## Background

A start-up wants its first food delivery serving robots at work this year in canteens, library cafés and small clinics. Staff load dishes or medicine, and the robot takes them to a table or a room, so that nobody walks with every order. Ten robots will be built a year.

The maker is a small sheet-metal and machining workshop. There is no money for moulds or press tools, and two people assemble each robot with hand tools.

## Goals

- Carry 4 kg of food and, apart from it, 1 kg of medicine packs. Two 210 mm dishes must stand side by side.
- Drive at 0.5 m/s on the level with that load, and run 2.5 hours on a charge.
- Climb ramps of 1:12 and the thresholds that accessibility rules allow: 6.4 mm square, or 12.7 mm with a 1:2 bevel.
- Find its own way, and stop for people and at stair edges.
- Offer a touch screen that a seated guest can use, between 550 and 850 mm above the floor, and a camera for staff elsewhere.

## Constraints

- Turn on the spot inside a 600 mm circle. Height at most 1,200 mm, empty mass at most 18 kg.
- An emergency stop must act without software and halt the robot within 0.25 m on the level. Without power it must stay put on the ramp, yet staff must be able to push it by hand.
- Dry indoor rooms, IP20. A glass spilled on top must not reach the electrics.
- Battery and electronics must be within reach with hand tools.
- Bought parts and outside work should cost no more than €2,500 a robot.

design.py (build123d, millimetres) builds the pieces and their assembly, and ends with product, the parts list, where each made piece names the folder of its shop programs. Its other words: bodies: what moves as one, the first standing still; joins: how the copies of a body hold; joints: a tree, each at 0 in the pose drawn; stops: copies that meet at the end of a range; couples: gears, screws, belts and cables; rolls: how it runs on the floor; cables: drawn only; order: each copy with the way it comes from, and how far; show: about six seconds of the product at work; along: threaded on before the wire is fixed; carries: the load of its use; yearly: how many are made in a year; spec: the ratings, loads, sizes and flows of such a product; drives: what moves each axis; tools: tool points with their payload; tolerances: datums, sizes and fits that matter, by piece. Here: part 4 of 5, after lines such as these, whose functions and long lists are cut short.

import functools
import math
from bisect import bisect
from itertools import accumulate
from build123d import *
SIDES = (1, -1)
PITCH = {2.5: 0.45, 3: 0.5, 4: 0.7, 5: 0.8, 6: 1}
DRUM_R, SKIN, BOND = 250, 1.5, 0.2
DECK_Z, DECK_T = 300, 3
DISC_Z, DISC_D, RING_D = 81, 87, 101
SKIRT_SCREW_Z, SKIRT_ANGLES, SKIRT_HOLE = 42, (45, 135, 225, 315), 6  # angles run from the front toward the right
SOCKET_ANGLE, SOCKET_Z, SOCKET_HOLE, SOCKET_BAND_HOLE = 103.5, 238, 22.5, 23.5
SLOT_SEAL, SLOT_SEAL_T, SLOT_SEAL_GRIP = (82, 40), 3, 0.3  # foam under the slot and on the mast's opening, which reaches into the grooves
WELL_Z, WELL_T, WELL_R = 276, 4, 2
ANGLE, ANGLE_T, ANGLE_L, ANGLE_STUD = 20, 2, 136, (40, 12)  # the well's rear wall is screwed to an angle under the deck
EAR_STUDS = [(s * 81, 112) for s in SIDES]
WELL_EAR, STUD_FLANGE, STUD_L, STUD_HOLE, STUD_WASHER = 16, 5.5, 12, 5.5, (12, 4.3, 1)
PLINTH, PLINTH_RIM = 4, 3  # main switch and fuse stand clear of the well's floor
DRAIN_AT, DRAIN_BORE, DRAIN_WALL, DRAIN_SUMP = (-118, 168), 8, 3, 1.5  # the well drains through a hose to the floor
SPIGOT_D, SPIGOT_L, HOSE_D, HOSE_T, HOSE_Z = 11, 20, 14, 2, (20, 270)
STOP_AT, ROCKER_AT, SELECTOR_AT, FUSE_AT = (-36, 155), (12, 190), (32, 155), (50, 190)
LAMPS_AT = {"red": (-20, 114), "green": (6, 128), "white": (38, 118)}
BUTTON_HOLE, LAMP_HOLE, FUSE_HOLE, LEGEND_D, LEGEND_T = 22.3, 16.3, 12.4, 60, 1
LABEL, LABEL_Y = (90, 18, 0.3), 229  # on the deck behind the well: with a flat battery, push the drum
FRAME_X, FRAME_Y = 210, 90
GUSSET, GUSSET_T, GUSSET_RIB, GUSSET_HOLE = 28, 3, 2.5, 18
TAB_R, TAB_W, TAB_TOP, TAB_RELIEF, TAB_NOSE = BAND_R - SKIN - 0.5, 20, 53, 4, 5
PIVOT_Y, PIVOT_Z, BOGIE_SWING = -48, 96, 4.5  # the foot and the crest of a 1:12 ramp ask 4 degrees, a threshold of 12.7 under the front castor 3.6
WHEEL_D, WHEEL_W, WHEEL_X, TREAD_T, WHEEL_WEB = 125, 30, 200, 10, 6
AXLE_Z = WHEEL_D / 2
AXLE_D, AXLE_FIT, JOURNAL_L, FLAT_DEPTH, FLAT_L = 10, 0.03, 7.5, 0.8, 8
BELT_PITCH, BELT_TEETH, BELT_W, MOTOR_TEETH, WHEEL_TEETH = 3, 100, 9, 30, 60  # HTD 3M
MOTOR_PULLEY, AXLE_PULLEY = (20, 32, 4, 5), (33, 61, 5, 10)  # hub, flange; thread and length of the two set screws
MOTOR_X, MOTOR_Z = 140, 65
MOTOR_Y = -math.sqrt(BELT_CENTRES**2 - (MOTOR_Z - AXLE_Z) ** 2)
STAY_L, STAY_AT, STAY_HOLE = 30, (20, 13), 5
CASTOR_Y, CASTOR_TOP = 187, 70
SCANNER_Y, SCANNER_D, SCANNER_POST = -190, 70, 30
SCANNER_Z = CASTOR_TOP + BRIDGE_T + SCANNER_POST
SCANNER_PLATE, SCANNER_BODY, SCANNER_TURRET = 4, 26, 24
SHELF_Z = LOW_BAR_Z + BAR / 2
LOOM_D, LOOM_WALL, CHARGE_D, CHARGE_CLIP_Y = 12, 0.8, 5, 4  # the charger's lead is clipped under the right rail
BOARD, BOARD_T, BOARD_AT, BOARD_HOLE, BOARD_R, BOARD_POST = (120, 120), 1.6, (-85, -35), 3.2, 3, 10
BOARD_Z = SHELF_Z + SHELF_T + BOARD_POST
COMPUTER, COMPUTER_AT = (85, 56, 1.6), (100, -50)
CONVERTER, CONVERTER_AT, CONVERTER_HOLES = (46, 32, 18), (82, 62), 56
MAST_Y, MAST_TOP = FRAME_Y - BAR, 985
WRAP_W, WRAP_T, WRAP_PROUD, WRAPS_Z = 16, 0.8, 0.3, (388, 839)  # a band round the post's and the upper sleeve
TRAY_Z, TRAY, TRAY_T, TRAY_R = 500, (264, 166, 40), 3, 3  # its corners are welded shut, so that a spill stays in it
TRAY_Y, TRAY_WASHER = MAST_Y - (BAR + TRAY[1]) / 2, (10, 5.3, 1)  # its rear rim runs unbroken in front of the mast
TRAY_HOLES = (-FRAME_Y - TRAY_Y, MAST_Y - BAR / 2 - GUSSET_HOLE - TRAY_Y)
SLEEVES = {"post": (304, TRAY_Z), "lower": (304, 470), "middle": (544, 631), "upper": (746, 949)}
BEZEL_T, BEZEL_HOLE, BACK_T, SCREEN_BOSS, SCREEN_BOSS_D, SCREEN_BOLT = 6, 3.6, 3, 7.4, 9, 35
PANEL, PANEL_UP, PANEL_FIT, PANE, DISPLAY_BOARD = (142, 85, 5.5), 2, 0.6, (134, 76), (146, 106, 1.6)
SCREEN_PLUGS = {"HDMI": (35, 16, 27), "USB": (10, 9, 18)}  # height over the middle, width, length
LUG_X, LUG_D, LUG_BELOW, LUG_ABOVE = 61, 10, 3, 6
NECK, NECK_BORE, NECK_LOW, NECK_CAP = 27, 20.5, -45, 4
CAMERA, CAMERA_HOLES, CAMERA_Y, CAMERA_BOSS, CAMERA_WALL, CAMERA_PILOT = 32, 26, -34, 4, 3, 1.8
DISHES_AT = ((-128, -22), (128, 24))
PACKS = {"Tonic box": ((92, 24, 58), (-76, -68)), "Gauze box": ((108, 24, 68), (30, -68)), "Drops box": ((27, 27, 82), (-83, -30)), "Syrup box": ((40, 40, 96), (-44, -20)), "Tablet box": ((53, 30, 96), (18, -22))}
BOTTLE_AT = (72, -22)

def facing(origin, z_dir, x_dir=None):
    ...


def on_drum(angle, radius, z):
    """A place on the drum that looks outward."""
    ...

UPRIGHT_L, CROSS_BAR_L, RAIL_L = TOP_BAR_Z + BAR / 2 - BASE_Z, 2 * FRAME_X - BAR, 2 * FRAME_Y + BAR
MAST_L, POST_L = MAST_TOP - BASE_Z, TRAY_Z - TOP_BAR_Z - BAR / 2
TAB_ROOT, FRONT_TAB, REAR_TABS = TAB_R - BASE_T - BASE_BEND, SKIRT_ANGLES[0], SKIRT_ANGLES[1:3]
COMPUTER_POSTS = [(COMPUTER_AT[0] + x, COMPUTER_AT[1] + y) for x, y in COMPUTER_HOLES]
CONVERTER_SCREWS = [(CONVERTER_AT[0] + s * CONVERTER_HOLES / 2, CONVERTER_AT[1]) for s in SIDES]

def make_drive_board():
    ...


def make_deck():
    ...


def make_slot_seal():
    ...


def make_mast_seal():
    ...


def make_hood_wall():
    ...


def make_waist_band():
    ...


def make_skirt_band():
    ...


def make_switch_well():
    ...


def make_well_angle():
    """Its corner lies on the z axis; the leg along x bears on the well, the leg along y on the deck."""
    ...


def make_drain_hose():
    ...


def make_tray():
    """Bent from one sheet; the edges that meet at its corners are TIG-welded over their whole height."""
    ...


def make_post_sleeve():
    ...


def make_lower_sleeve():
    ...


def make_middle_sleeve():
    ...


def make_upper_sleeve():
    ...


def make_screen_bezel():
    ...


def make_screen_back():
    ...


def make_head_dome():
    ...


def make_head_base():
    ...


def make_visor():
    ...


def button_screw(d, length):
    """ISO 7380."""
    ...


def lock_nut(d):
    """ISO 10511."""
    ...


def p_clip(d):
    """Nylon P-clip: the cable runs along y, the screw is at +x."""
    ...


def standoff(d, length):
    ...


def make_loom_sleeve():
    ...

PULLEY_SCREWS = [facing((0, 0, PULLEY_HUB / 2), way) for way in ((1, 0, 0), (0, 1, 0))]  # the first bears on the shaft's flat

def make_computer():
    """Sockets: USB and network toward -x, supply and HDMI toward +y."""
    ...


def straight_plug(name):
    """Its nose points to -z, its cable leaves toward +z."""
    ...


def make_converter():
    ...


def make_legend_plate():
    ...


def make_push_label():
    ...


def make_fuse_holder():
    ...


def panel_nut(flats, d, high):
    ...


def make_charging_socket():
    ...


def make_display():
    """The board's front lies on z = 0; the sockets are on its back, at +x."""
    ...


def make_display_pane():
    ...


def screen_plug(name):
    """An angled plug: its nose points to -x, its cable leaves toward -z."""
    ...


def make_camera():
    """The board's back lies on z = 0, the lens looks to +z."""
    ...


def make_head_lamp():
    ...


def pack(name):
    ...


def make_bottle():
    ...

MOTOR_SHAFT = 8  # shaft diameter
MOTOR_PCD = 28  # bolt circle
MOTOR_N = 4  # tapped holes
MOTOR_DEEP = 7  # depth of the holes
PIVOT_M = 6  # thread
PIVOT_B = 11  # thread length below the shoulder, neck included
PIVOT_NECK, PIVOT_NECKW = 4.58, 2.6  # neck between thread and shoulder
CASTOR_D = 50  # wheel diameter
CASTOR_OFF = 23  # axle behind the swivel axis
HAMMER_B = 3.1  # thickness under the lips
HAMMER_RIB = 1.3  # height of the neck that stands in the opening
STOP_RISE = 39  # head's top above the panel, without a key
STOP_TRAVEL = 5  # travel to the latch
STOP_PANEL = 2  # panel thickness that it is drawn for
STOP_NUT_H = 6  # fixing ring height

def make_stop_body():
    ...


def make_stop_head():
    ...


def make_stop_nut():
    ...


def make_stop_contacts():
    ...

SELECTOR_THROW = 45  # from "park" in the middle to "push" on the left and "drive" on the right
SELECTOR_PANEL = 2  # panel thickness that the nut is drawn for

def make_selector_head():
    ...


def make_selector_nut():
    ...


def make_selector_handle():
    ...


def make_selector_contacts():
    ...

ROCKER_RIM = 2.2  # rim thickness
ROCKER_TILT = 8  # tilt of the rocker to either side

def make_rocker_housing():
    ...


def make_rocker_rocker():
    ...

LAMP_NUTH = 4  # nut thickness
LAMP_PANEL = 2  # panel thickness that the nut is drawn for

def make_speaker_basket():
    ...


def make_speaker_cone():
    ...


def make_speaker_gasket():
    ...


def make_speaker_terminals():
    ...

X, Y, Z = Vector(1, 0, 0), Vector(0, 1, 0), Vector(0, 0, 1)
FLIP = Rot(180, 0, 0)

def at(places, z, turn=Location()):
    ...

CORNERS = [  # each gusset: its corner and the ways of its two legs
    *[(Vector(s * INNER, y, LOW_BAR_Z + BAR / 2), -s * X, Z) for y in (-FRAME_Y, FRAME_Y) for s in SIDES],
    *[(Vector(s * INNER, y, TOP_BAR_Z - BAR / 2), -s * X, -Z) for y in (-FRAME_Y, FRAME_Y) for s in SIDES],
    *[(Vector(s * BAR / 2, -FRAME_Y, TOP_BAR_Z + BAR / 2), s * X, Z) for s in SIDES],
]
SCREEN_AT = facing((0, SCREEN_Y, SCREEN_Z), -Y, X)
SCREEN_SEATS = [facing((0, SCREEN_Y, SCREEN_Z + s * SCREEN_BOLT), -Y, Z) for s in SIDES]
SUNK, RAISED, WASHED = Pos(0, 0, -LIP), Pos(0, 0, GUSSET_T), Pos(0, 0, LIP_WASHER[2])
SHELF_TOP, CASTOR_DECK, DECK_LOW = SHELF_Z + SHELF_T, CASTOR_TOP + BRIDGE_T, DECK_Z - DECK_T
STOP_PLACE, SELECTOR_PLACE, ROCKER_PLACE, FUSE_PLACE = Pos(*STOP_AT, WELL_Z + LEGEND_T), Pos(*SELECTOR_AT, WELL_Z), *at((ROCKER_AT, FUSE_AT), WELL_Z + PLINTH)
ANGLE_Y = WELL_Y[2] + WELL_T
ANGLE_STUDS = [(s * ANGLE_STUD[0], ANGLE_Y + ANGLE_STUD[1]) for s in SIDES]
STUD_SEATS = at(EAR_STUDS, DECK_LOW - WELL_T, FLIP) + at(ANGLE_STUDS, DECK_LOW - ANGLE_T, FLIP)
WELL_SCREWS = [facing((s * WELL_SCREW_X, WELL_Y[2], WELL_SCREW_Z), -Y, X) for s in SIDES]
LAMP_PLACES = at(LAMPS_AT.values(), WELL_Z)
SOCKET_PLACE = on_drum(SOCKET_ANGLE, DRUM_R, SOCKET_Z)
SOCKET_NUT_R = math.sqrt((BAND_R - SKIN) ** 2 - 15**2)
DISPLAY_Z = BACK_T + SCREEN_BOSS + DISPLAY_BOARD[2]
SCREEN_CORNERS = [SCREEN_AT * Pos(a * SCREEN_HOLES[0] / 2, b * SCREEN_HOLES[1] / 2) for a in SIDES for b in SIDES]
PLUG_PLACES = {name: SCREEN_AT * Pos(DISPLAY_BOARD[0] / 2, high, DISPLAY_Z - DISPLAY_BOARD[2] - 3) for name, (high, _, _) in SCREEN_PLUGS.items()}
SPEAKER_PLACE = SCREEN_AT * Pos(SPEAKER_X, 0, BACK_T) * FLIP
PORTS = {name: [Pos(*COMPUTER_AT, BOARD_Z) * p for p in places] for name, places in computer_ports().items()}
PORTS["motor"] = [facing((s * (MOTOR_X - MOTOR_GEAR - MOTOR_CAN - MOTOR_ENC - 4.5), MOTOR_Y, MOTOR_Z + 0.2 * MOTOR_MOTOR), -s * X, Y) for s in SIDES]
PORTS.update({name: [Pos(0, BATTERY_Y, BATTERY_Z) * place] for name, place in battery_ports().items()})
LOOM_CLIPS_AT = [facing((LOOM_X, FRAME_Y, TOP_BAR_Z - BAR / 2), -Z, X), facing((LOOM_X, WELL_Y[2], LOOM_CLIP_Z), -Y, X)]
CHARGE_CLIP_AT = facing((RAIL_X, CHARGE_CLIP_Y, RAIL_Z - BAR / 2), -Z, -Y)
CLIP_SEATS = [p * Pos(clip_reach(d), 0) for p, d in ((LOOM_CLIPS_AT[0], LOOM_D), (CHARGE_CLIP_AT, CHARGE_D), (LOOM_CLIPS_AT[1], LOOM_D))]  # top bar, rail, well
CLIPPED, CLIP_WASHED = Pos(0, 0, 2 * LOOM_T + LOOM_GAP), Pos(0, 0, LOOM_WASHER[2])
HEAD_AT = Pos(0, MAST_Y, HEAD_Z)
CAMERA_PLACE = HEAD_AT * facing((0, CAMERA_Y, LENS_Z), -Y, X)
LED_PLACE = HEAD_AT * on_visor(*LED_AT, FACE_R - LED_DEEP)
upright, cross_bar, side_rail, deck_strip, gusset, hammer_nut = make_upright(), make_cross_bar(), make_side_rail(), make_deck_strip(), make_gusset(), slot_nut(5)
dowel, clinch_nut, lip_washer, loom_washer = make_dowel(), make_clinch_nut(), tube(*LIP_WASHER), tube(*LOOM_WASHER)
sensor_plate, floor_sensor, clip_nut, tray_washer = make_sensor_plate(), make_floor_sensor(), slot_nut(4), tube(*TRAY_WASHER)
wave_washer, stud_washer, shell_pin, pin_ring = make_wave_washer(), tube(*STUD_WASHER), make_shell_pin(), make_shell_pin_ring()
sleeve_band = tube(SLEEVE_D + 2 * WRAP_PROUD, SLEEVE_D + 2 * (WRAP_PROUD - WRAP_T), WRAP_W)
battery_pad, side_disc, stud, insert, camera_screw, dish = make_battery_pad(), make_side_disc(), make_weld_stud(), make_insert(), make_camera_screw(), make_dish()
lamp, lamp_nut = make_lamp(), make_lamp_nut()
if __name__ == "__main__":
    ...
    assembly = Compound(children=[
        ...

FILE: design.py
        Pos(*BOARD_AT, BOARD_Z) * make_drive_board(),  # Drive board-1
        *[p * standoff(2.5, BOARD_POST) for p in at(COMPUTER_POSTS, SHELF_TOP)],  # Computer standoff
        *[p * button_screw(2.5, 6) for p in at(COMPUTER_POSTS, SHELF_Z, FLIP) + at(COMPUTER_POSTS, BOARD_Z + COMPUTER[2])],  # Computer screw
        Pos(*COMPUTER_AT, BOARD_Z) * make_computer(),  # Computer-1
        *[p * straight_plug("USB") for p in PORTS["USB"][1:]],  # Computer USB plug
        PORTS["supply"][0] * straight_plug("supply"),  # Computer supply plug-1
        PORTS["video"][0] * straight_plug("video"),  # Computer video plug-1
        *[p * straight_plug("motor") for p in PORTS["motor"]],  # Motor plug
        Pos(*CONVERTER_AT, SHELF_TOP) * make_converter(),  # Converter-1
        *[p * button_screw(3, 10) for p in at(CONVERTER_SCREWS, SHELF_TOP + 2)],  # Converter screw
        *[p * lock_nut(3) for p in at(CONVERTER_SCREWS, SHELF_Z, FLIP)],  # Converter nut
        *[p * p_clip(LOOM_D) for p in LOOM_CLIPS_AT],  # Loom clip
        CHARGE_CLIP_AT * p_clip(CHARGE_D),  # Charger lead clip-1
        *[p * CLIPPED * loom_washer for p in CLIP_SEATS],  # Clip washer
        *[p * CLIPPED * CLIP_WASHED * button_screw(4, 8) for p in CLIP_SEATS[:2]],  # Clip screw
        *[p * SUNK * clip_nut for p in CLIP_SEATS[:2]],  # Clip nut
        CLIP_SEATS[2] * CLIPPED * CLIP_WASHED * button_screw(4, 16),  # Fin screw-1
        CLIP_SEATS[2] * Pos(0, 0, -WELL_T) * FLIP * lock_nut(4),  # Fin nut-1
        Pos(0, 0, 0) * make_loom_sleeve(),  # Loom sleeve-1
        Pos(0, 0, DECK_LOW) * make_deck(),  # Deck-1
        Pos(0, -FRAME_Y, DECK_LOW - SLOT_SEAL_T) * make_slot_seal(),  # Slot seal-1
        Pos(0, MAST_Y, DECK_Z) * make_mast_seal(),  # Mast seal-1
        Pos(0, 0, 0) * make_hood_wall(),  # Hood wall-1
        Pos(0, 0, 0) * make_waist_band(),  # Waist band-1
        Pos(0, 0, 0) * make_skirt_band(),  # Skirt band-1
        *[Pos(0, 0, DISC_Z) * Rot(0, 0, s * 90) * side_disc for s in SIDES],  # Side disc
        *[on_drum(a, DRUM_R, SKIRT_SCREW_Z) * button_screw(5, 10) for a in SKIRT_ANGLES],  # Skirt screw
        SOCKET_PLACE * make_charging_socket(),  # Charging socket-1
        on_drum(SOCKET_ANGLE, SOCKET_NUT_R, SOCKET_Z) * panel_nut(26, 22, 4),  # Charging socket nut-1
        Pos(0, 0, WELL_Z) * make_switch_well(),  # Switch well-1
        facing((0, ANGLE_Y, DECK_LOW), X, -Z) * make_well_angle(),  # Well angle-1
        *[p * button_screw(4, 12) for p in WELL_SCREWS],  # Well screw
        *[p * Pos(0, 0, -WELL_T - ANGLE_T) * FLIP * lock_nut(4) for p in WELL_SCREWS],  # Angle nut
        *[p * stud for p in at(EAR_STUDS + ANGLE_STUDS, DECK_LOW, FLIP)],  # Weld stud
        *[p * stud_washer for p in STUD_SEATS],  # Well washer
        *[p * Pos(0, 0, STUD_WASHER[2]) * lock_nut(4) for p in STUD_SEATS],  # Well nut
        Pos(*DRAIN_AT, HOSE_Z[0]) * make_drain_hose(),  # Drain hose-1
        Pos(*STOP_AT, WELL_Z) * make_legend_plate(),  # Legend plate-1
        STOP_PLACE * make_stop_body(),  # Emergency stop body-1
        STOP_PLACE * make_stop_head(),  # Emergency stop head-1
        STOP_PLACE * Pos(0, 0, STOP_PANEL - WELL_T - LEGEND_T) * make_stop_nut(),  # Emergency stop nut-1
        STOP_PLACE * make_stop_contacts(),  # Emergency stop contacts-1
        SELECTOR_PLACE * make_selector_head(),  # Selector body-1
        SELECTOR_PLACE * make_selector_handle(),  # Selector handle-1
        SELECTOR_PLACE * Pos(0, 0, SELECTOR_PANEL - WELL_T) * make_selector_nut(),  # Selector nut-1
        SELECTOR_PLACE * make_selector_contacts(),  # Selector contacts-1
        ROCKER_PLACE * make_rocker_housing(),  # Main switch housing-1
        ROCKER_PLACE * make_rocker_rocker(),  # Main switch rocker-1
        FUSE_PLACE * make_fuse_holder(),  # Fuse holder-1
        FUSE_PLACE * Pos(0, 0, -WELL_T - PLINTH) * panel_nut(15, 12, 3),  # Fuse holder nut-1
        LAMP_PLACES[0] * lamp,  # Red lamp-1
        LAMP_PLACES[1] * lamp,  # Green lamp-1
        LAMP_PLACES[2] * lamp,  # White lamp-1
        *[p * Pos(0, 0, LAMP_PANEL - WELL_T) * lamp_nut for p in LAMP_PLACES],  # Lamp nut
        Pos(0, -FRAME_Y, SLEEVES["post"][0]) * make_post_sleeve(),  # Post sleeve-1
        Pos(0, MAST_Y, SLEEVES["lower"][0]) * make_lower_sleeve(),  # Lower sleeve-1
        Pos(0, MAST_Y, SLEEVES["middle"][0]) * make_middle_sleeve(),  # Middle sleeve-1
        Pos(0, MAST_Y, SLEEVES["upper"][0]) * make_upper_sleeve(),  # Upper sleeve-1
        *[Pos(0, y, z) * sleeve_band for y, z in zip((-FRAME_Y, MAST_Y), WRAPS_Z)],  # Sleeve band
        Pos(0, TRAY_Y, TRAY_Z) * make_tray(),  # Tray-1
        *[Pos(0, TRAY_Y + y, TRAY_Z + TRAY_T) * tray_washer for y in TRAY_HOLES],  # Tray washer
        *[Pos(0, TRAY_Y + y, TRAY_Z + TRAY_T + TRAY_WASHER[2]) * button_screw(5, 14) for y in TRAY_HOLES],  # Tray screw
        Pos(0, TRAY_Y + TRAY_HOLES[1], TRAY_Z - GUSSET_T) * FLIP * lock_nut(5),  # Tray nut-1
        SCREEN_AT * make_screen_back(),  # Screen back-1
        *[p * SUNK * hammer_nut for p in SCREEN_SEATS],  # Screen nut
        *[p * Pos(0, 0, BACK_T) * button_screw(5, 8) for p in SCREEN_SEATS],  # Screen screw
        *[p * Pos(0, 0, BACK_T + SCREEN_BOSS) * insert for p in SCREEN_CORNERS],  # Screen insert

        SPEAKER_PLACE * make_speaker_basket(),  # Speaker basket-1
        SPEAKER_PLACE * make_speaker_cone(),  # Speaker cone-1
        SPEAKER_PLACE * make_speaker_gasket(),  # Speaker gasket-1
        SPEAKER_PLACE * make_speaker_terminals(),  # Speaker terminals-1
        SCREEN_AT * Pos(0, 0, DISPLAY_Z) * make_display(),  # Display-1
        SCREEN_AT * Pos(0, PANEL_UP, DISPLAY_Z + PANEL[2]) * make_display_pane(),  # Display pane-1
        SCREEN_AT * Pos(0, 0, DISPLAY_Z) * make_screen_bezel(),  # Screen bezel-1
        *[p * Pos(0, 0, DISPLAY_Z + BEZEL_T - 1.5) * button_screw(3, 10) for p in SCREEN_CORNERS],  # Bezel screw
        PLUG_PLACES["HDMI"] * screen_plug("HDMI"),  # HDMI plug-1
        PLUG_PLACES["USB"] * screen_plug("USB"),  # USB plug-1
        HEAD_AT * make_head_base(),  # Head base-1
        Pos(0, MAST_Y, MAST_TOP + NECK_CAP) * button_screw(5, 16),  # Neck screw-1
        CAMERA_PLACE * make_camera(),  # Camera-1
        *[CAMERA_PLACE * p * Pos(0, 0, BOARD_T) * camera_screw for p in GridLocations(CAMERA_HOLES, CAMERA_HOLES, 2, 2)],  # Camera screw
        HEAD_AT * make_head_dome(),  # Head dome-1
        *[HEAD_AT * Pos(s * LUG_X, 0) * FLIP * insert for s in SIDES],  # Dome insert
        *[HEAD_AT * Pos(s * LUG_X, 0, -LUG_BELOW) * FLIP * button_screw(3, 6) for s in SIDES],  # Dome screw
        HEAD_AT * make_visor(),  # Visor-1
        LED_PLACE * make_head_lamp(),  # Head lamp-1
        Pos(0, LABEL_Y, DECK_Z) * make_push_label(),  # Push label-1
        *[p * dish for p in at(DISHES_AT, DECK_Z)],  # Dish
        Pos(*PACKS["Tonic box"][1], TRAY_Z + TRAY_T) * pack("Tonic box"),  # Tonic box-1
        Pos(*PACKS["Gauze box"][1], TRAY_Z + TRAY_T) * pack("Gauze box"),  # Gauze box-1
        Pos(*PACKS["Drops box"][1], TRAY_Z + TRAY_T) * pack("Drops box"),  # Drops box-1
        Pos(*PACKS["Syrup box"][1], TRAY_Z + TRAY_T) * pack("Syrup box"),  # Syrup box-1
        Pos(*PACKS["Tablet box"][1], TRAY_Z + TRAY_T) * pack("Tablet box"),  # Tablet box-1
        Pos(*BOTTLE_AT, TRAY_Z + TRAY_T) * make_bottle(),  # Bottle-1
    ])


# The product's lists


def n(name, *numbers):
    return [f"{name}-{k}" for k in numbers]


def span(name, first, last):
    return n(name, *range(first, last + 1))


def pair(name, k):
    return n(name, 2 * k - 1, 2 * k)


def made(name, material, finish, **more):
    return {name: {"folder": name.lower().replace(" ", "_"), "material": material, "finish": finish, **more}}


def bought(title, material, finish, grams, **more):
    return {"bought": title, "material": material, "finish": finish, "grams": grams, **more}


def standard(title, *names):
    return {name: {"bought": title} for name in names}


def thread(d, start, end, male=False, pitch=None):
    return {"male": male, "d": d, "pitch": pitch or PITCH[d], "from": list(start), "to": list(end)}


def pulley_threads(bore, hub, flange, screw, length):
    return [thread(screw, *[(p * Pos(0, 0, d / 2)).position for d in (bore, hub)]) for p in PULLEY_SCREWS]


def put(copies, way=None, travel=30):
    step = {"put": [copies] if isinstance(copies, str) else copies}
    return step if way is None else {**step, "from": list(way), "travel": travel}


def tucked(copy, way, aside):
    """A screw or nut in a gusset: it comes from the side, then along its axis."""
    return {"put": [copy], "path": [list(way * 25), list(aside * 180)]}


def group(name, steps, way, travel):
    return [{"group": name, "steps": steps}, put("@" + name, way, travel)]


def axis_of(place):
    return place.z_axis.direction


YELLOW, BLACK, ALLOY, SHEET_ALLOY, PROFILE_ALLOY = "#f2a400 paint", "black paint", "aluminium 6061-T6", "aluminium 5052-H32", "aluminium 6063-T6"
GEAR_MOTOR = "planetary gear motor 36 mm, 12 V, 200 rpm, 0.9 N m, encoder"
CASTOR = "swivel castor, top plate 60 x 60, 50 x 20 rubber, 40 kg"
DRIVE_WHEEL = "drive wheel 125 x 30, rubber tread on nylon, pilot 25, four holes on 36"
SCANNER = "360 degree laser scanner (lidar) 12 m, 5 V 2.5 W, USB, with its motor and encoder"
STOP = "emergency stop button 22 mm, 30 mm head, twist release, 1 NC"
SELECTOR = "panel selector switch 22 mm, 3 positions, maintained, 2 NO"
BRAKE = "spring-applied brake 1 N m, 12 V 9 W, bore 8, 56 x 29"
ROCKER = "splash-proof lit rocker switch 31 x 25, cut-out 28.5 x 22, 2-pole, 16 A, green 12 V lamp"
SPEAKER = "small loudspeaker 36 x 5.5, 8 ohm, 0.5 W"
DISPLAY = "6 inch HDMI touch display with audio amplifier, 5 V 3 W"
FUSE_HOLDER, CHARGING_SOCKET = "splash-proof panel fuse holder 6.3 x 32 with 10 A fuse", "charging socket 5.5 x 2.5 with break contact, 14.6 V 3 A, 22 mm panel mount with rubber cap"
DETENT_PIN = "detent pin 6 x 40 with ring, stainless, 17 kN double shear"
HAMMER_NUT = bought("hammer nut for profile 20, slot 6, M5, steel", "mild steel", "zinc steel", 1.0, threads=[thread(5, (0, 0, HAMMER_RIB), (0, 0, -HAMMER_B))])

PIECES = {
    **made("Base plate", SHEET_ALLOY, BLACK),
    **made("Upright", PROFILE_ALLOY, "aluminium"),
    **made("Cross bar", PROFILE_ALLOY, "aluminium"),
    **made("Side rail", PROFILE_ALLOY, "aluminium"),
    **made("Mast", PROFILE_ALLOY, "aluminium"),
    **made("Post", PROFILE_ALLOY, "aluminium"),
    **made("Deck strip", "foam", "black foam"),
    **made("Bearing block", ALLOY, "aluminium"),
    **made("Axle", "stainless steel 303", "stainless steel"),
    **made("Wheel hub", ALLOY, "aluminium"),
    **made("Motor bracket", "mild steel S235", "zinc steel"),
    **made("Castor bridge", SHEET_ALLOY, BLACK),
    **made("Bogie plate", SHEET_ALLOY, BLACK),
    **made("Pivot hanger", "mild steel S235", "zinc steel"),
    **made("Battery clamp", SHEET_ALLOY, BLACK),
    **made("Battery pad", "foam", "black foam"),
    **made("Well angle", PROFILE_ALLOY, "aluminium"),
    **made("Brake plate", "mild steel S235", "zinc steel"),
    **made("Shelf", "acrylic", "black plastic"),
    **made("Drive board", "FR4", "green"),
    **made("Deck", SHEET_ALLOY, YELLOW),
    **made("Hood wall", SHEET_ALLOY, YELLOW),
    **made("Waist band", SHEET_ALLOY, BLACK),
    **made("Skirt band", SHEET_ALLOY, YELLOW),
    **made("Side disc", SHEET_ALLOY, YELLOW),
    **made("Switch well", "PA12", BLACK),
    **made("Tray", SHEET_ALLOY, YELLOW),
    **made("Post sleeve", "rubber EPDM", "black rubber"),
    **made("Lower sleeve", "rubber EPDM", "black rubber"),
    **made("Middle sleeve", "rubber EPDM", "black rubber"),
    **made("Upper sleeve", "rubber EPDM", "black rubber"),
    **made("Screen back", "PA12", YELLOW),
    **made("Screen bezel", "PA12", YELLOW),
    **made("Head base", "PA12", YELLOW),
    **made("Head dome", "PA12", YELLOW),
    **made("Visor", "acrylic", "#1a1512 plastic"),  # smoked, not opaque
    **made("Battery hatch", SHEET_ALLOY, BLACK),
    **made("Bearing plate", SHEET_ALLOY, "aluminium"),
    **made("Pulley pin", "stainless steel 303", "stainless steel"),
    **made("Right belt guard", "PA12", BLACK),
    **made("Left belt guard", "PA12", BLACK),
    **made("Slot seal", "foam", "black foam"),
    **made("Drain hose", "silicone", "black rubber"),
    **made("Right skirt foot", SHEET_ALLOY, BLACK),
    **made("Left skirt foot", SHEET_ALLOY, BLACK),
    **made("Sensor plate", "mild steel S235", "zinc steel"),
    **made("Mast seal", "foam", "black foam"),
    # Screws on turning and shaking metal parts go in with medium thread lock; those on acrylic and nylon go in dry, with a light hand.
    **standard("ISO7380 M5x8", "Bar screw", "Upright screw", "Shelf screw", "Castor screw", "Screen screw", "Hanger screw", "Sensor plate screw"),
    **standard("ISO7380 M5x10", "Hatch screw"),
    **standard("ISO7380 M5x12", "Mount screw", "Bracket screw"),
    **standard("ISO7380 M5x14", "Tray screw"),
    **standard("ISO7380 M5x16", "Foot screw", "Block screw", "Neck screw"),
    **standard("ISO7380 M5x20", "Brake plate screw"),
    **standard("ISO7380 M5x25", "Mast screw", "Rail screw"),
    **standard("ISO4762 M5x10", "Limit screw"),
    **standard("ISO4762 M3x35", "Brake screw"),
    **standard("ISO7380 M4x8", "Guard screw", "Clip screw"),
    **standard("ISO7380 M4x12", "Wheel screw", "Plate screw"),
    **standard("ISO7380 M4x16", "Fin screw"),
    **standard("ISO7380 M3x6", "Board screw", "Dome screw"),
    **standard("ISO7380 M3x8", "Motor screw", "Scanner screw"),
    **standard("ISO7380 M3x10", "Converter screw", "Bezel screw"),
    **standard("ISO7380 M3x14", "Sensor screw"),
    **standard("ISO7380 M2.5x6", "Computer screw"),
    **standard("ISO4026 M5x8", "Hub set screw"),
    **standard("ISO4026 M5x10", "Axle pulley set screw"),
    **standard("ISO4026 M4x5", "Motor pulley set screw"),
    **standard("TAPPING 2.2x6.5", "Camera screw"),
    **standard("ISO7040 M6", "Pivot nut"),
    **standard("ISO7040 M5", "Tray nut", "Limit nut"),
    **standard("ISO10511 M4", "Well nut", "Angle nut", "Fin nut"),
    **standard("ISO10511 M3", "Converter nut"),
    **standard("CLINCH M5", "Mount nut", "Bracket nut", "Castor nut", "Tab nut", "Hatch nut"),
    **standard("ISO7089 M4", "Clip washer"),
    **standard("ISO7089 M8", "Pivot washer"),
    **standard("NYLON M5", "Tray washer"),  # it seals the screw's hole
    **standard("INSERT M3x4", "Screen insert", "Dome insert"),
    **standard("ISO2338 4x12", "Dowel"),
    **standard("BEARING 608", "Bearing outer ring", "Bearing inner ring"),
    **standard("BEARING 688", "Pulley bearing outer ring", "Pulley bearing inner ring"),
    **{name: bought("large or penny washer ISO7093 M5, 15 x 1, zinc steel", "mild steel", "zinc steel", 1.21) for name in ("Mast washer", "Rail washer")},
    **{name: bought(f"nylon P-clip {d} mm, 10 wide, M4, black", "pa6", "black plastic", grams, flexible=True) for name, d, grams in (("Charger lead clip", CHARGE_D, 0.6), ("Loom clip", LOOM_D, 0.95))},
    **{name: HAMMER_NUT for name in ("Bar nut", "Upright nut", "Mast nut", "Rail nut", "Shelf nut", "Screen nut", "Hanger nut", "Sensor plate nut")},
    "Clip nut": bought("hammer nut for profile 20, slot 6, M4, steel", "mild steel", "zinc steel", 1.2, threads=[thread(4, (0, 0, HAMMER_RIB), (0, 0, -HAMMER_B))]),
    "Loom sleeve": bought(f"braided cable sleeving {LOOM_D} mm, polyester", "PET", "black fabric", 3, flexible=True),
    "Well washer": bought("large or penny washer ISO7093 M4, 12 x 1, zinc steel", "mild steel", "zinc steel", 0.77),
    "Brake washer": bought("spring lock washer DIN 127 M3, 6.2 x 0.8", "spring steel", "zinc steel", 0.11),
    "Wave washer": bought("wave spring washer for bearing 608, 21.6 x 17.8 x 0.3, 30 N", "spring steel", "bright steel", 0.277, flexible=True),
    "Well screw": {"bought": "ISO7380 M4x12", "finish": "stainless steel"},
    "Skirt screw": {"bought": "ISO7380 M5x10", "finish": "stainless steel"},
    "Head lamp": {"bought": "LED 3", "finish": "green plastic"},
    "Gusset": bought("corner bracket 28 x 28 x 20 for profile 20, die-cast", "aluminium A380", "aluminium", 11),
    "Tyre": bought(DRIVE_WHEEL, "rubber", "black rubber", 120),
    "Wheel centre": bought(DRIVE_WHEEL, "PA6", "grey plastic", 90),
    "Axle pulley": bought("timing pulley HTD 3M, 60 teeth, 9 mm belt, bore 10", "aluminium 6061", "aluminium", 98.6, threads=pulley_threads(AXLE_D, *AXLE_PULLEY)),
    "Motor pulley": bought("timing pulley HTD 3M, 30 teeth, 9 mm belt, bore 8", "aluminium 6061", "aluminium", 24.3, threads=pulley_threads(MOTOR_SHAFT, *MOTOR_PULLEY)),
    "Belt": bought(f"timing belt HTD 3M, {BELT_PITCH} mm pitch, {BELT_W} wide, endless, {BELT_PITCH * BELT_TEETH} long, {BELT_TEETH} teeth", "rubber", "black rubber", 5.9, flexible=True),
    "Gearbox": bought(GEAR_MOTOR, "steel and zinc", "steel", 151.8, threads=[thread(3, p.position, p.position - MOTOR_DEEP * Z) for p in PolarLocations(MOTOR_PCD / 2, MOTOR_N, 45)]),
    "Motor": bought(GEAR_MOTOR, "zinc steel", "grey zinc steel", 227),
    "Motor shaft": bought(GEAR_MOTOR, "steel C45", "steel", 11),
    "Castor plate": bought(CASTOR, "zinc steel", "zinc steel", 86),
    "Castor fork": bought(CASTOR, "zinc steel", "zinc steel", 93),
    "Castor wheel": bought(CASTOR, "rubber", "grey", 33),
    "Pivot screw": bought("shoulder screw 8 x 10, M6, ISO 7379, 12.9", "alloy steel 12.9", "blackened steel", 11.1, threads=[thread(PIVOT_M, (0, 0, -PIVOT_NECKW), (0, 0, -PIVOT_B), True)]),
    "Pivot bush": bought("flanged plain bush 8 x 10 x 7.5, flange 15, plastic", "filled pa6 with solid lubricant", "dark grey plastic", 0.45),
    "Brake body": bought(BRAKE, "mild steel S235", "zinc steel", 254),
    "Brake armature": bought(BRAKE, "mild steel S235", "nitrided grey steel", 51),
    "Brake rotor": bought(BRAKE, "steel hub, aluminium disc with linings", "black linings", 25),
    "Brake key": bought("parallel key DIN6885 A 2 x 2 x 8, steel C45", "steel C45", "bright steel", 0.24),
    "Floor sensor": bought("time-of-flight distance sensor 32 x 21 x 11, 50 to 1000 mm, 10 to 30 V 0.3 W, NPN window output, with lead", "ABS", "black plastic", 12),
    "Shell pin": bought(DETENT_PIN, "stainless steel 304", "stainless steel", 12.6),
    "Shell pin ring": bought(DETENT_PIN, "stainless steel 304", "stainless steel", 1.02),
    "Battery": bought("LiFePO4 battery pack 4S2P, 12.8 V 12 Ah, with common-port protection board, thermistor, fuse bay, power and charge sockets", "cells in shrink sleeve", "#203c78 plastic", 1250),
    "Battery fuse": bought("mini blade fuse 15 A", "pa66", "blue plastic", 0.6),
    "Battery strap": bought("hook-and-loop strap 20 x 400 with buckle", "nylon webbing", "black fabric", 9, flexible=True),
    "Sleeve band": bought("hook-and-loop cable wrap 16 x 150", "nylon webbing", "black fabric", 1, flexible=True),
    "Battery plug": bought("keyed battery plug XT60", "pa66", "yellow plastic", 3.5),
    "Charge plug": bought("keyed battery plug XT30", "pa66", "yellow plastic", 1),
    "Plate standoff": bought("hexagon standoff M4 x 30, brass", "brass", "brass", 7.6, threads=[thread(4, (0, 0, 0), (0, 0, STAY_L))]),
    "Scanner standoff": bought("hexagon standoff M3 x 30, aluminium", "aluminium 6061", "aluminium", 1.6, threads=[thread(3, (0, 0, 0), (0, 0, SCANNER_POST))]),
    "Board standoff": bought("hexagon standoff M3 x 10, brass", "brass", "brass", 1.76, threads=[thread(3, (0, 0, 0), (0, 0, BOARD_POST))]),
    "Computer standoff": bought("hexagon standoff M2.5 x 10, brass", "brass", "brass", 1.4, threads=[thread(2.5, (0, 0, 0), (0, 0, BOARD_POST))]),
    "Laser scanner base": bought(SCANNER, "ABS", "black plastic", 115),
    "Laser scanner turret": bought(SCANNER, "ABS", "black plastic", 55),
    "Computer": bought("single-board computer 85 x 56 with Wi-Fi and heat sink, 5 V 7 W", "FR4", "green", 55),
    "Computer USB plug": bought("USB A plug of a lead", "PVC", "black plastic", 6),
    "Computer supply plug": bought("USB C plug of a lead", "PVC", "black plastic", 3),
    "Computer video plug": bought("micro HDMI plug of a slim lead", "PVC", "black plastic", 3),
    "Motor plug": bought("keyed four-way crimp plug, 2 mm pitch, for the encoder's cores of 0.14 mm2", "pa66", "white plastic", 0.3),
    "Converter": bought("step-down converter 12 V to 5 V 5 A, potted", "aluminium", "aluminium", 55),
    "Charging socket": bought(CHARGING_SOCKET, "PA6", "black plastic", 14, threads=[thread(22, (0, 0, 0), (0, 0, -16), True, 1)]),
    "Charging socket nut": bought(CHARGING_SOCKET, "PA6", "black plastic", 2, threads=[thread(22, (0, 0, 0), (0, 0, -4), False, 1)]),
    "Weld stud": bought("weld stud M4 x 12, ISO 13918 PT, AlMg3", SHEET_ALLOY, "aluminium", 0.42, threads=[thread(4, (0, 0, 2), (0, 0, STUD_L), True)]),
    "Legend plate": bought("emergency stop legend plate 60 mm, hole 22", "ABS", "yellow plastic", 2.6),
    "Push label": bought("self-adhesive vinyl label 90 x 18, printed: battery flat? push the drum, not the mast", "PVC", "white plastic", 0.7),
    "Emergency stop body": bought(STOP, "pa6", "black plastic", 14, threads=[thread(22, (0, 0, -13), (0, 0, -0.5), True, 1.5)]),
    "Emergency stop head": bought(STOP, "pa6", "red plastic", 9),
    "Emergency stop nut": bought(STOP, "pa6", "grey plastic", 4, threads=[thread(22, (0, 0, -STOP_PANEL - STOP_NUT_H), (0, 0, -STOP_PANEL), False, 1.5)]),
    "Emergency stop contacts": bought(STOP, "pa6", "grey plastic", 17),
    "Selector body": bought(SELECTOR, "pa6", "black plastic", 12, threads=[thread(22, (0, 0, -2), (0, 0, -16), True, 1.5)]),
    "Selector handle": bought(SELECTOR, "pa6", "black plastic", 7),
    "Selector nut": bought(SELECTOR, "pa6", "grey plastic", 2.5, threads=[thread(22, (0, 0, -SELECTOR_PANEL), (0, 0, -SELECTOR_PANEL - 4.8), False, 1.5)]),
    "Selector contacts": bought(SELECTOR, "pa6", "grey plastic", 20),
    "Main switch housing": bought(ROCKER, "pa66", "black plastic", 11.2),
    "Main switch rocker": bought(ROCKER, "pc", "#10d080 plastic", 3.8),
    "Fuse holder": bought(FUSE_HOLDER, "pa66", "black plastic", 9, threads=[thread(12, (0, 0, 0), (0, 0, -12), True, 1)]),
    "Fuse holder nut": bought(FUSE_HOLDER, "pa66", "black plastic", 0.5, threads=[thread(12, (0, 0, 0), (0, 0, -3), False, 1)]),
    **{f"{colour.title()} lamp": bought(f"{colour} LED panel lamp 16 mm, 12 V 0.2 W, screw terminals", "pc", f"{colour} plastic", 8.5, threads=[thread(16, (0, 0, 0), (0, 0, -23.4), True, 1)]) for colour in LAMPS_AT},
    "Lamp nut": bought("ring nut M16 x 1 of a panel lamp", "pa6", "black plastic", 1, threads=[thread(16, (0, 0, -LAMP_PANEL), (0, 0, -LAMP_PANEL - LAMP_NUTH), False, 1)]),
    "Speaker basket": bought(SPEAKER, "zinc steel", "zinc steel", 8.5),
    "Speaker cone": bought(SPEAKER, "paper or polyester film", "black", 0.26, flexible=True),
    "Speaker gasket": bought(SPEAKER, "grey board", "grey", 0.15),
    "Speaker terminals": bought(SPEAKER, "epoxy board with solder pads", "green", 0.06),
    "Display": bought(DISPLAY, "FR4", "black", 150),
    "Display pane": bought(DISPLAY, "glass", "#a8c8f0 paint", 25),
    "HDMI plug": bought("angled HDMI plug of a slim lead", "PVC", "black plastic", 7),
    "USB plug": bought("angled micro USB plug of a lead", "PVC", "black plastic", 3),
    "Camera": bought("USB camera module 32 x 32 with wide-angle lens and microphone, 5 V 1 W", "FR4", "black", 16),
    "Dish": bought("melamine dish 208 mm", "melamine", "white plastic", 150, prop=True),
    **{name: bought("medicine carton", "card", colour, 20, prop=True) for name, colour in zip(PACKS, ("yellow", "white", "yellow", "white", "white"))},
    "Bottle": bought("medicine bottle 30 ml", "PET", "#50b030 plastic", 35, prop=True),
}

WHEELS = (("right", 1, 1), ("left", -1, 2))  # name, side, number of its copies
ON_BOGIE = {  # so many copies of each, from the first
    2: ("Wave washer", "Belt", "Motor bracket", "Gearbox", "Motor", "Motor plug", "Bearing plate", "Pulley bearing outer ring", "Brake plate", "Brake body", "Brake armature", "Pivot bush"),
    4: ("Bearing block", "Dowel", "Bearing outer ring", "Brake plate screw", "Plate standoff", "Guard screw", "Bracket nut", "Bracket screw", "Castor nut", "Castor screw", "Scanner standoff"),
    6: ("Brake screw", "Brake washer"),
    8: ("Block screw", "Mount nut", "Mount screw", "Motor screw", "Plate screw", "Scanner screw"),
}
BODIES = {
    "frame": ["Base plate-1"],
    "bogie": [
        *[f"{piece}-1" for piece in ("Bogie plate", "Castor bridge", "Castor plate", "Laser scanner base", "Right belt guard", "Left belt guard")],
        *[copy for count, pieces in ON_BOGIE.items() for piece in pieces for copy in span(piece, 1, count)],
    ],
    **{f"{name} wheel": [f"{piece}-{k}" for piece in ("Axle", "Wheel hub", "Hub set screw", "Wheel centre", "Tyre", "Axle pulley", "Brake key", "Brake rotor")] + span("Wheel screw", 4 * k - 3, 4 * k) + pair("Bearing inner ring", k) + pair("Axle pulley set screw", k) for name, _, k in WHEELS},
    **{f"{name} motor": [f"{piece}-{k}" for piece in ("Motor shaft", "Motor pulley", "Pulley pin", "Pulley bearing inner ring")] + pair("Motor pulley set screw", k) for name, _, k in WHEELS},
    "front castor fork": ["Castor fork-1"],
    "front castor wheel": ["Castor wheel-1"],
    "rear castor fork": ["Castor fork-2"],
    "rear castor wheel": ["Castor wheel-2"],
    "scanner turret": ["Laser scanner turret-1"],
    "stop button": ["Emergency stop head-1"],
    "selector": ["Selector handle-1"],
    "main switch": ["Main switch rocker-1"],
}

JOINTS = [
    {"name": "bogie", "type": "hinge", "on": "frame", "moves": "bogie", "at": [0, PIVOT_Y, PIVOT_Z], "axis": [1, 0, 0], "range": [-BOGIE_SWING, BOGIE_SWING], "holds_by": "load", "lifted": True},  # it moves on an uneven floor too
    *[{"name": f"{name} wheel", "type": "hinge", "on": "bogie", "moves": f"{name} wheel", "at": [s * WHEEL_X, 0, AXLE_Z], "axis": [1, 0, 0]} for name, s, _ in WHEELS],
    *[{"name": f"{name} motor", "type": "hinge", "on": "bogie", "moves": f"{name} motor", "at": [s * MOTOR_X, MOTOR_Y, MOTOR_Z], "axis": [1, 0, 0]} for name, s, _ in WHEELS],
    *[{"name": f"{name} castor swivel", "type": "hinge", "on": on, "moves": f"{name} castor fork", "at": [0, y, CASTOR_TOP], "axis": [0, 0, 1]} for name, on, y in (("front", "bogie", -CASTOR_Y), ("rear", "frame", CASTOR_Y))],
    *[{"name": f"{name} castor wheel", "type": "hinge", "on": f"{name} castor fork", "moves": f"{name} castor wheel", "at": [0, y + CASTOR_OFF, CASTOR_D / 2], "axis": [1, 0, 0]} for name, y in (("front", -CASTOR_Y), ("rear", CASTOR_Y))],
    {"name": "scanner", "type": "hinge", "on": "bogie", "moves": "scanner turret", "at": [0, SCANNER_Y, SCANNER_Z + SCANNER_BODY], "axis": [0, 0, 1]},
    {"name": "stop button", "type": "slide", "on": "frame", "moves": "stop button", "at": [*STOP_AT, WELL_Z + LEGEND_T + STOP_RISE], "axis": [0, 0, -1], "range": [0, STOP_TRAVEL], "holds_by": ["Emergency stop head-1", "Emergency stop body-1"]},
    {"name": "selector", "type": "hinge", "on": "frame", "moves": "selector", "at": [*SELECTOR_AT, WELL_Z], "axis": [0, 0, 1], "range": [-SELECTOR_THROW, SELECTOR_THROW]},
    {"name": "main switch", "type": "hinge", "on": "frame", "moves": "main switch", "at": [*ROCKER_AT, WELL_Z + PLINTH + ROCKER_RIM / 2], "axis": [0, 1, 0], "range": [0, 2 * ROCKER_TILT]},
]

COMPUTER_PLUGS = [*span("Computer USB plug", 1, 3), "Computer supply plug-1", "Computer video plug-1"]
BATTERY_PLUGS = ["Battery plug-1", "Charge plug-1", "Battery fuse-1"]
JOINS = [
    *[[nut, "Base plate-1", "press"] for nut in (*n("Tab nut", 2, 3), *span("Hatch nut", 1, 4))],  # all these nuts clinch into their sheet
    *[[f"Tab nut-{k}", f"{name} skirt foot-1", "press"] for k, name in ((1, "Right"), (4, "Left"))],
    *[[f"Mount nut-{k + 1}", f"Motor bracket-{k // 4 + 1}", "press"] for k in range(8)],
    *[[f"Bracket nut-{k + 1}", ("Castor bridge-1", "Castor bridge-2", "Battery clamp-1")[k // 4], "press"] for k in range(12)],
    *[[f"Castor nut-{k + 1}", f"Castor bridge-{k // 4 + 1}", "press"] for k in range(8)],
    *[[f"Dowel-{k}", f"Bearing block-{k}", "press"] for k in range(1, 5)],
    *[[f"Bearing inner ring-{k + 1}", f"Axle-{k // 2 + 1}", "press"] for k in range(4)],
    *[[f"Pulley bearing {ring} ring-{k}", f"{seat}-{k}", "press"] for ring, seat in (("inner", "Pulley pin"), ("outer", "Bearing plate")) for k in (1, 2)],
    *[[f"Pulley pin-{k}", f"Motor pulley-{k}", "glue"] for k in (1, 2)],  # retaining compound
    *[[f"Pivot bush-{k}", f"Brake plate-{k}", "press"] for k in (1, 2)],
    *[["Loom sleeve-1", clip, "clamp"] for clip in n("Loom clip", 1, 2)],
    *[[copy, "Shelf-1", "rests"] for copy in n("Shell pin", 1, 2)],
    *[[f"Deck strip-{k}", f"Side rail-{k}", "glue"] for k in (1, 2)],  # self-adhesive
    *[[f"Battery pad-{k + 1}", ("Battery clamp-1", "Battery hatch-1")[k // 2], "glue"] for k in range(4)],  # self-adhesive
    *[["Battery strap-1", copy, "tie"] for copy in ("Battery clamp-1", "Battery-1")],
    *[[copy, "Computer-1", "press"] for copy in COMPUTER_PLUGS],  # all plugs are held by the springs of their sockets, and pull out by hand
    *[[copy, "Battery-1", "press"] for copy in BATTERY_PLUGS],
    *[[f"Motor plug-{k}", f"Motor-{k}", "press"] for k in (1, 2)],
    ["Hood wall-1", "Deck-1", "weld"],  # TIG, stitched inside and dressed outside
    *[[copy, "Deck-1", "weld"] for copy in span("Weld stud", 1, 4)],  # capacitor discharge, through a template: no mark on the deck
    ["Slot seal-1", "Deck-1", "glue"],  # self-adhesive
    ["Mast seal-1", "Switch well-1", "glue"],  # self-adhesive
    ["Switch well-1", "Deck-1", "glue"],  # its rim is bedded in silicone sealant
    ["Drain hose-1", "Switch well-1", "press"],
    *[[copy, "Waist band-1", "glue"] for copy in ("Hood wall-1", "Skirt band-1", *n("Side disc", 1, 2))],  # structural acrylic on masked laps; it cures round a gauge of the base plate's size, with pins through the screws' and the socket's holes
    ["Main switch housing-1", "Switch well-1", "snap"],
    ["Post sleeve-1", "Post-1", "glue"],  # the sleeves close by themselves; strips of double-sided tape, from which they peel, keep them from sliding
    *[[f"{name} sleeve-1", "Mast-1", "glue"] for name in ("Lower", "Middle", "Upper")],
    *[[f"Sleeve band-{k}", f"{name} sleeve-1", "tie"] for k, name in ((1, "Post"), (2, "Upper"))],
    *[[copy, "Screen back-1", "press"] for copy in span("Screen insert", 1, 4)],  # knurled inserts are melted in
    *[[copy, "Head dome-1", "press"] for copy in n("Dome insert", 1, 2)],
    ["Speaker gasket-1", "Screen back-1", "glue"],
    *[[f"{name} plug-1", "Display-1", "press"] for name in SCREEN_PLUGS],
    ["Visor-1", "Head dome-1", "glue"],
    ["Head lamp-1", "Head base-1", "glue"],
    ["Push label-1", "Deck-1", "glue"],  # self-adhesive
    *[[copy, "Deck-1", "rests"] for copy in n("Dish", 1, 2)],
    *[[f"{name}-1", "Tray-1", "rests"] for name in (*PACKS, "Bottle")],
]


def drive_steps(name, side, k):
    """One wheel with its axle, bearings and brake, then its motor."""
    out, inner, outer, stay_screws = side * X, 2 * k - 1, 2 * k, span("Plate screw", 4 * k - 3, 4 * k)
    set_screws = lambda piece: [put(copy, way, 14) for copy, way in zip(pair(piece, k), (Z, -side * Y))]
    bearings = [put([f"Bearing outer ring-{j}", f"Bearing inner ring-{j}"], way, 40) for j, way in ((inner, -out), (outer, out))]  # pressed to the shoulders by their inner rings
    plate = [put(f"Brake plate-{k}", -out), put(pair("Brake plate screw", k), out), put(f"Pivot bush-{k}", out, 15)]
    blocks = [step for j, way, more in ((inner, -out, plate), (outer, out, [put(f"Wave washer-{k}", -out)])) for step in group(f"block {j}", [put(f"Bearing block-{j}"), put(f"Dowel-{j}", -Z), *more], way, 50)]
    return [
        *group(f"{name} axle", [
            put(f"Axle-{k}"),
            put(f"Wheel hub-{k}", out, 70),
            put(f"Hub set screw-{k}", Z),
            put([f"Wheel centre-{k}", f"Tyre-{k}"], out, 60),
            put(span("Wheel screw", 4 * k - 3, 4 * k), out),
            put(f"Axle pulley-{k}", -out, 50),
            *set_screws("Axle pulley set screw"),
            *bearings,
            *blocks,
            put(f"Brake key-{k}", Z, 10),
            put([f"Brake {part}-{k}" for part in ("rotor", "armature", "body")], -out),
            put(span("Brake washer", 3 * k - 2, 3 * k), -out),
            put(span("Brake screw", 3 * k - 2, 3 * k), -out, 45),  # tightened with the brake released and the wheel turning, which centres it
        ], Z, 80),
        put(span("Block screw", 4 * k - 3, 4 * k), -Z),
        *group(f"{name} motor", [
            put(f"Motor bracket-{k}"),
            put(span("Mount nut", 4 * k - 3, 4 * k), Z, 10),
            put([f"Gearbox-{k}", f"Motor-{k}", f"Motor shaft-{k}"], -out, 80),
            put(span("Motor screw", 4 * k - 3, 4 * k), out),
            put(pair("Plate standoff", k), out),
            put(stay_screws[::2], -out),
            *group(f"{name} pulley", [
                put(f"Bearing plate-{k}"),
                put([f"Pulley bearing {ring} ring-{k}" for ring in ("outer", "inner")], out, 10),
                put(f"Pulley pin-{k}", -out, 20),
                put(f"Motor pulley-{k}", -out, 20),
            ], out, 40),
            put(stay_screws[1::2], out),
            *set_screws("Motor pulley set screw"),
            put(f"Motor plug-{k}", -out),
        ], -Y, 60),
        {"put": [f"Belt-{k}"], "in_place": "threaded"},  # endless: hung on the axle before that is screwed down, and on the motor's pulley before its plate
        put(span("Mount screw", 4 * k - 3, 4 * k), -Z),
    ]


def hanger_steps(side, k):
    """A hanger is pinned to the ear of its brake plate."""
    out = side * X
    return [
        put(f"Pivot hanger-{k}", Z),
        *group(f"pivot {k}", [put(f"Pivot screw-{k}"), put(f"Pivot washer-{k}", out)], -out, 30),
        put(f"Limit screw-{k}", -out),
        put([f"Pivot nut-{k}", f"Limit nut-{k}"], out, 12),
    ]


def bar_steps(bar, gussets, nuts):
    """A cross bar takes its nuts from one end, and comes into its place."""
    return group(f"bar {bar}", [put(f"Cross bar-{bar}"), put([*n("Bar nut", *gussets), *nuts], X, CROSS_BAR_L + 20)], Z, 220)


def gusset_steps(*gussets):
    """They fix a cross bar to its uprights."""
    steps = []
    for k in gussets:
        corner, along, up = CORNERS[k - 1]
        aside = math.copysign(1, corner.Y) * Y
        steps += [put(f"Upright nut-{k}", Z, 220)] if up.Z > 0 else []
        steps += [put(f"Gusset-{k}", (along + up).normalized()), tucked(f"Bar screw-{k}", up, aside), tucked(f"Upright screw-{k}", along, aside)]
    return steps


def castor_steps(name, k, before=(), after=()):
    """A bridge with its castor, and the screws that hold it from below."""
    four = lambda piece: span(piece, 4 * k - 3, 4 * k)
    castor = [put([f"Castor {part}-{k}" for part in ("plate", "fork", "wheel")], -Z, 60), put(four("Castor screw"), -Z, 80)]
    bridge = [put(f"Castor bridge-{k}"), put(four("Bracket nut") + four("Castor nut"), Z, 10), *before, *castor, *after]
    return [*group(f"{name} castor", bridge, Z, 80), put(four("Bracket screw"), -Z)]


def foot_steps(name, side, k):
    """A front upright stands on its skirt foot, and comes to the end of the low bar."""
    nut, inward = 3 * k - 2, -axis_of(on_drum(side * FRONT_TAB, TAB_R, 0))
    return group(f"{name} foot", [put(f"{name.title()} skirt foot-1"), put(f"Tab nut-{nut}", inward, 10), put(f"Upright-{k}", Z), put(f"Foot screw-{k}", -Z)], -Y, 60)


def sensor_steps(side, k):
    inward = -side * X
    return [*group(f"sensor {k}", [put(f"Sensor plate-{k}"), put(f"Floor sensor-{k}", inward), put(pair("Sensor screw", k), inward)], inward, 20), put(f"Sensor plate screw-{k}", inward)]


def clip_steps(clip, k, screw, way):
    """The screw is tightened once the leads lie in the clip."""
    return [put(clip, way), put(f"Clip washer-{k}", way), put(screw, way)]


ORDER = [
    put("Base plate-1"),
    *[put(f"Tab nut-{k}", -axis_of(on_drum(a, TAB_R, 0)), 10) for k, a in enumerate(REAR_TABS, 2)],
    put(span("Hatch nut", 1, 4), Z, 10),
    *castor_steps("rear", 2),
    put(n("Upright", 3, 4), Z, 60),
    put(n("Foot screw", 3, 4), -Z),
    *bar_steps(2, (3, 4), ["Mast nut-1", *n("Shelf nut", 3, 4), *span("Hanger nut", 5, 8)]),
    *gusset_steps(3, 4),
    put("Mast-1", Z, 120),
    put("Foot screw-5", -Z),
    put("Mast washer-1", -Y),
    put("Mast screw-1", -Y),
    *group("battery clamp", [put("Battery clamp-1"), put(span("Bracket nut", 9, 12), Z, 10), put(n("Battery pad", 1, 2), -Z, 80)], Z, 120),
    put(span("Bracket screw", 9, 12), -Z),
    *group("bogie", [
        put("Bogie plate-1"),
        *[step for wheel in WHEELS for step in drive_steps(*wheel)],
        *castor_steps(
            "front", 1,
            before=[put(span("Scanner standoff", 1, 4), Z), put(span("Scanner screw", 1, 4), -Z)],
            after=[put(["Laser scanner base-1", "Laser scanner turret-1"], Z, 40), put(span("Scanner screw", 5, 8), Z)],
        ),
        *[step for _, side, k in WHEELS for step in hanger_steps(side, k)],
    ], -Y, 180),
    put(span("Hanger screw", 5, 8), -Y, 15),
    *bar_steps(1, (1, 2), [*n("Shelf nut", 1, 2), *span("Hanger nut", 1, 4)]),
    put(span("Hanger screw", 1, 4), Y, 15),
    *[step for wheel in WHEELS for step in foot_steps(*wheel)],
    *gusset_steps(1, 2),
    *group("shelf", [
        put("Shelf-1"),
        put([*span("Board standoff", 1, 4), *span("Computer standoff", 1, 4), "Converter-1"], Z),
        put([*span("Board screw", 1, 4), *span("Computer screw", 1, 4)], -Z),
        put(["Drive board-1", "Computer-1", *n("Converter screw", 1, 2)], Z),
        put([*span("Board screw", 5, 8), *span("Computer screw", 5, 8)], Z),
        put(n("Converter nut", 1, 2), -Z),
        put(COMPUTER_PLUGS[:3], -X, 20),
        put(COMPUTER_PLUGS[3:], Y, 20),
    ], Z, MAST_L),
    put(span("Shelf screw", 1, 4), Z),
    *[put([f"Shell pin-{k}", f"Shell pin ring-{k}"], Z, 60) for k in (1, 2)],
    put(span("Sensor plate nut", 1, 4), Z, 120),
    *[step for k, side in enumerate(2 * SIDES, 1) for step in sensor_steps(side, k)],
    put(span("Upright nut", 5, 8), Z, 60),
    *bar_steps(4, (7, 8), ["Mast nut-2", "Clip nut-1", *n("Rail nut", 3, 4)]),
    *gusset_steps(7, 8),
    put("Mast washer-2", -Y),
    put("Mast screw-2", -Y),
    *clip_steps("Loom clip-1", 1, "Clip screw-1", -Z),
    *bar_steps(3, (5, 6), [*n("Bar nut", 9, 10), *n("Rail nut", 1, 2)]),
    *gusset_steps(5, 6),
    *group("post", [put("Post-1"), put(n("Upright nut", 9, 10), -Z)], Z, 40),
    *[step for k, s in zip((9, 10), SIDES) for step in (put(f"Gusset-{k}", (s * X + Z).normalized()), put(f"Bar screw-{k}", Z, 12), put(f"Upright screw-{k}", s * X, 12))],
    put(["Right belt guard-1", "Left belt guard-1"], Z, 90),
    put(span("Guard screw", 1, 4), Z),
    *group("right rail", [put("Side rail-1"), put("Clip nut-2", Y, RAIL_L), *clip_steps("Charger lead clip-1", 2, "Clip screw-2", -Z)], Z, 30),
    put("Side rail-2", Z),
    put(span("Rail washer", 1, 4), Z),
    put([*span("Rail screw", 1, 4), *n("Deck strip", 1, 2)], Z, 40),
    *group("shell", [
        put("Deck-1"),
        put(span("Weld stud", 1, 4), -Z),
        put("Hood wall-1", -Z),
        put("Waist band-1", -Z, 150),
        put("Skirt band-1", -Z, 150),
        put("Side disc-1", X),
        put("Side disc-2", -X),
        put("Slot seal-1", -Z),
        put("Charging socket-1", axis_of(SOCKET_PLACE)),
        put("Charging socket nut-1", -axis_of(SOCKET_PLACE)),
        *group("switch well", [
            put("Switch well-1"),
            put("Well angle-1", Y),
            put(n("Well screw", 1, 2), -Y, 15),
            put(n("Angle nut", 1, 2), Y),
            *clip_steps("Loom clip-2", 3, "Fin screw-1", -Y),
            put("Fin nut-1", Y),
            put("Legend plate-1", Z),
            put(["Emergency stop body-1", "Emergency stop head-1"], Z, 60),
            put(["Selector body-1", "Selector handle-1"], Z, 60),
            put(["Main switch housing-1", "Main switch rocker-1"], Z, 60),
            put("Fuse holder-1", Z, 70),
            put([f"{colour.title()} lamp-1" for colour in LAMPS_AT], Z, 70),
            put(["Emergency stop nut-1", "Selector nut-1", "Fuse holder nut-1", *span("Lamp nut", 1, 3)], -Z, 50),
            put(["Emergency stop contacts-1", "Selector contacts-1"], -Z),
        ], -Z, 300),
        put(span("Well washer", 1, 4), -Z),
        put(span("Well nut", 1, 4), -Z),
        put("Drain hose-1", -Z),
    ], Z, MAST_L + 20),  # it stands on its two pins while it is wired and the leads are passed up beside the mast
    {"put": ["Loom sleeve-1"], "in_place": "threaded"},
    {"put": ["Mast seal-1"], "in_place": "opened"},
    *[put(f"Skirt screw-{k + 1}", axis_of(on_drum(a, DRUM_R, 0))) for k, a in enumerate(SKIRT_ANGLES)],
    put("Upright nut-11", Z, 520),
    put("Gusset-11", -Y),
    tucked("Upright screw-11", -Y, X),
    put("Tray-1", Z, 500),
    put(n("Tray washer", 1, 2), Z),
    put(n("Tray screw", 1, 2), Z),
    tucked("Tray nut-1", -Z, X),
    put(n("Screen nut", 1, 2), Z, 360),
    *group("screen back", [put("Screen back-1"), put(span("Screen insert", 1, 4), -Y), put([f"Speaker {part}-1" for part in ("basket", "cone", "gasket", "terminals")], -Y)], -Y, 30),
    put(n("Screen screw", 1, 2), -Y),
    put(["Display-1", "Display pane-1"], -Y),
    put("Screen bezel-1", -Y),
    put(span("Bezel screw", 1, 4), -Y),
    put(["HDMI plug-1", "USB plug-1"], X),
    {"put": [f"{name.title()} sleeve-1" for name in SLEEVES], "in_place": "opened"},
    {"put": n("Sleeve band", 1, 2), "in_place": "wound"},
    *group("head base", [put("Head base-1"), put("Head lamp-1", -axis_of(LED_PLACE), 10)], Z, 70),
    put("Neck screw-1", Z),
    {"put": ["Camera-1"], "path": [[0, -1, 0], [0, 0, 50]]},
    put(span("Camera screw", 1, 4), -Y, 10),
    {"group": "dome", "steps": [put("Head dome-1"), put(n("Dome insert", 1, 2), -Z), put("Visor-1", -Y)]},
    {"put": ["@dome"], "path": [[0, -12, 0], [0, 0, 50]]},
    put(n("Dome screw", 1, 2), -Z),
    put("Push label-1", Z),
    *group("battery", [put("Battery-1"), put(BATTERY_PLUGS, Y, 16)], -Z, 90),  # its leads are long enough to plug it in outside
    {"put": ["Battery strap-1"], "in_place": "tied"},
    *group("hatch", [put("Battery hatch-1"), put(n("Battery pad", 3, 4), Z)], -Z, 30),
    put(span("Hatch screw", 1, 4), -Z),
    put(n("Dish", 1, 2), Z, 60),
    put([f"{name}-1" for name in (*PACKS, "Bottle")], Z, 60),
]
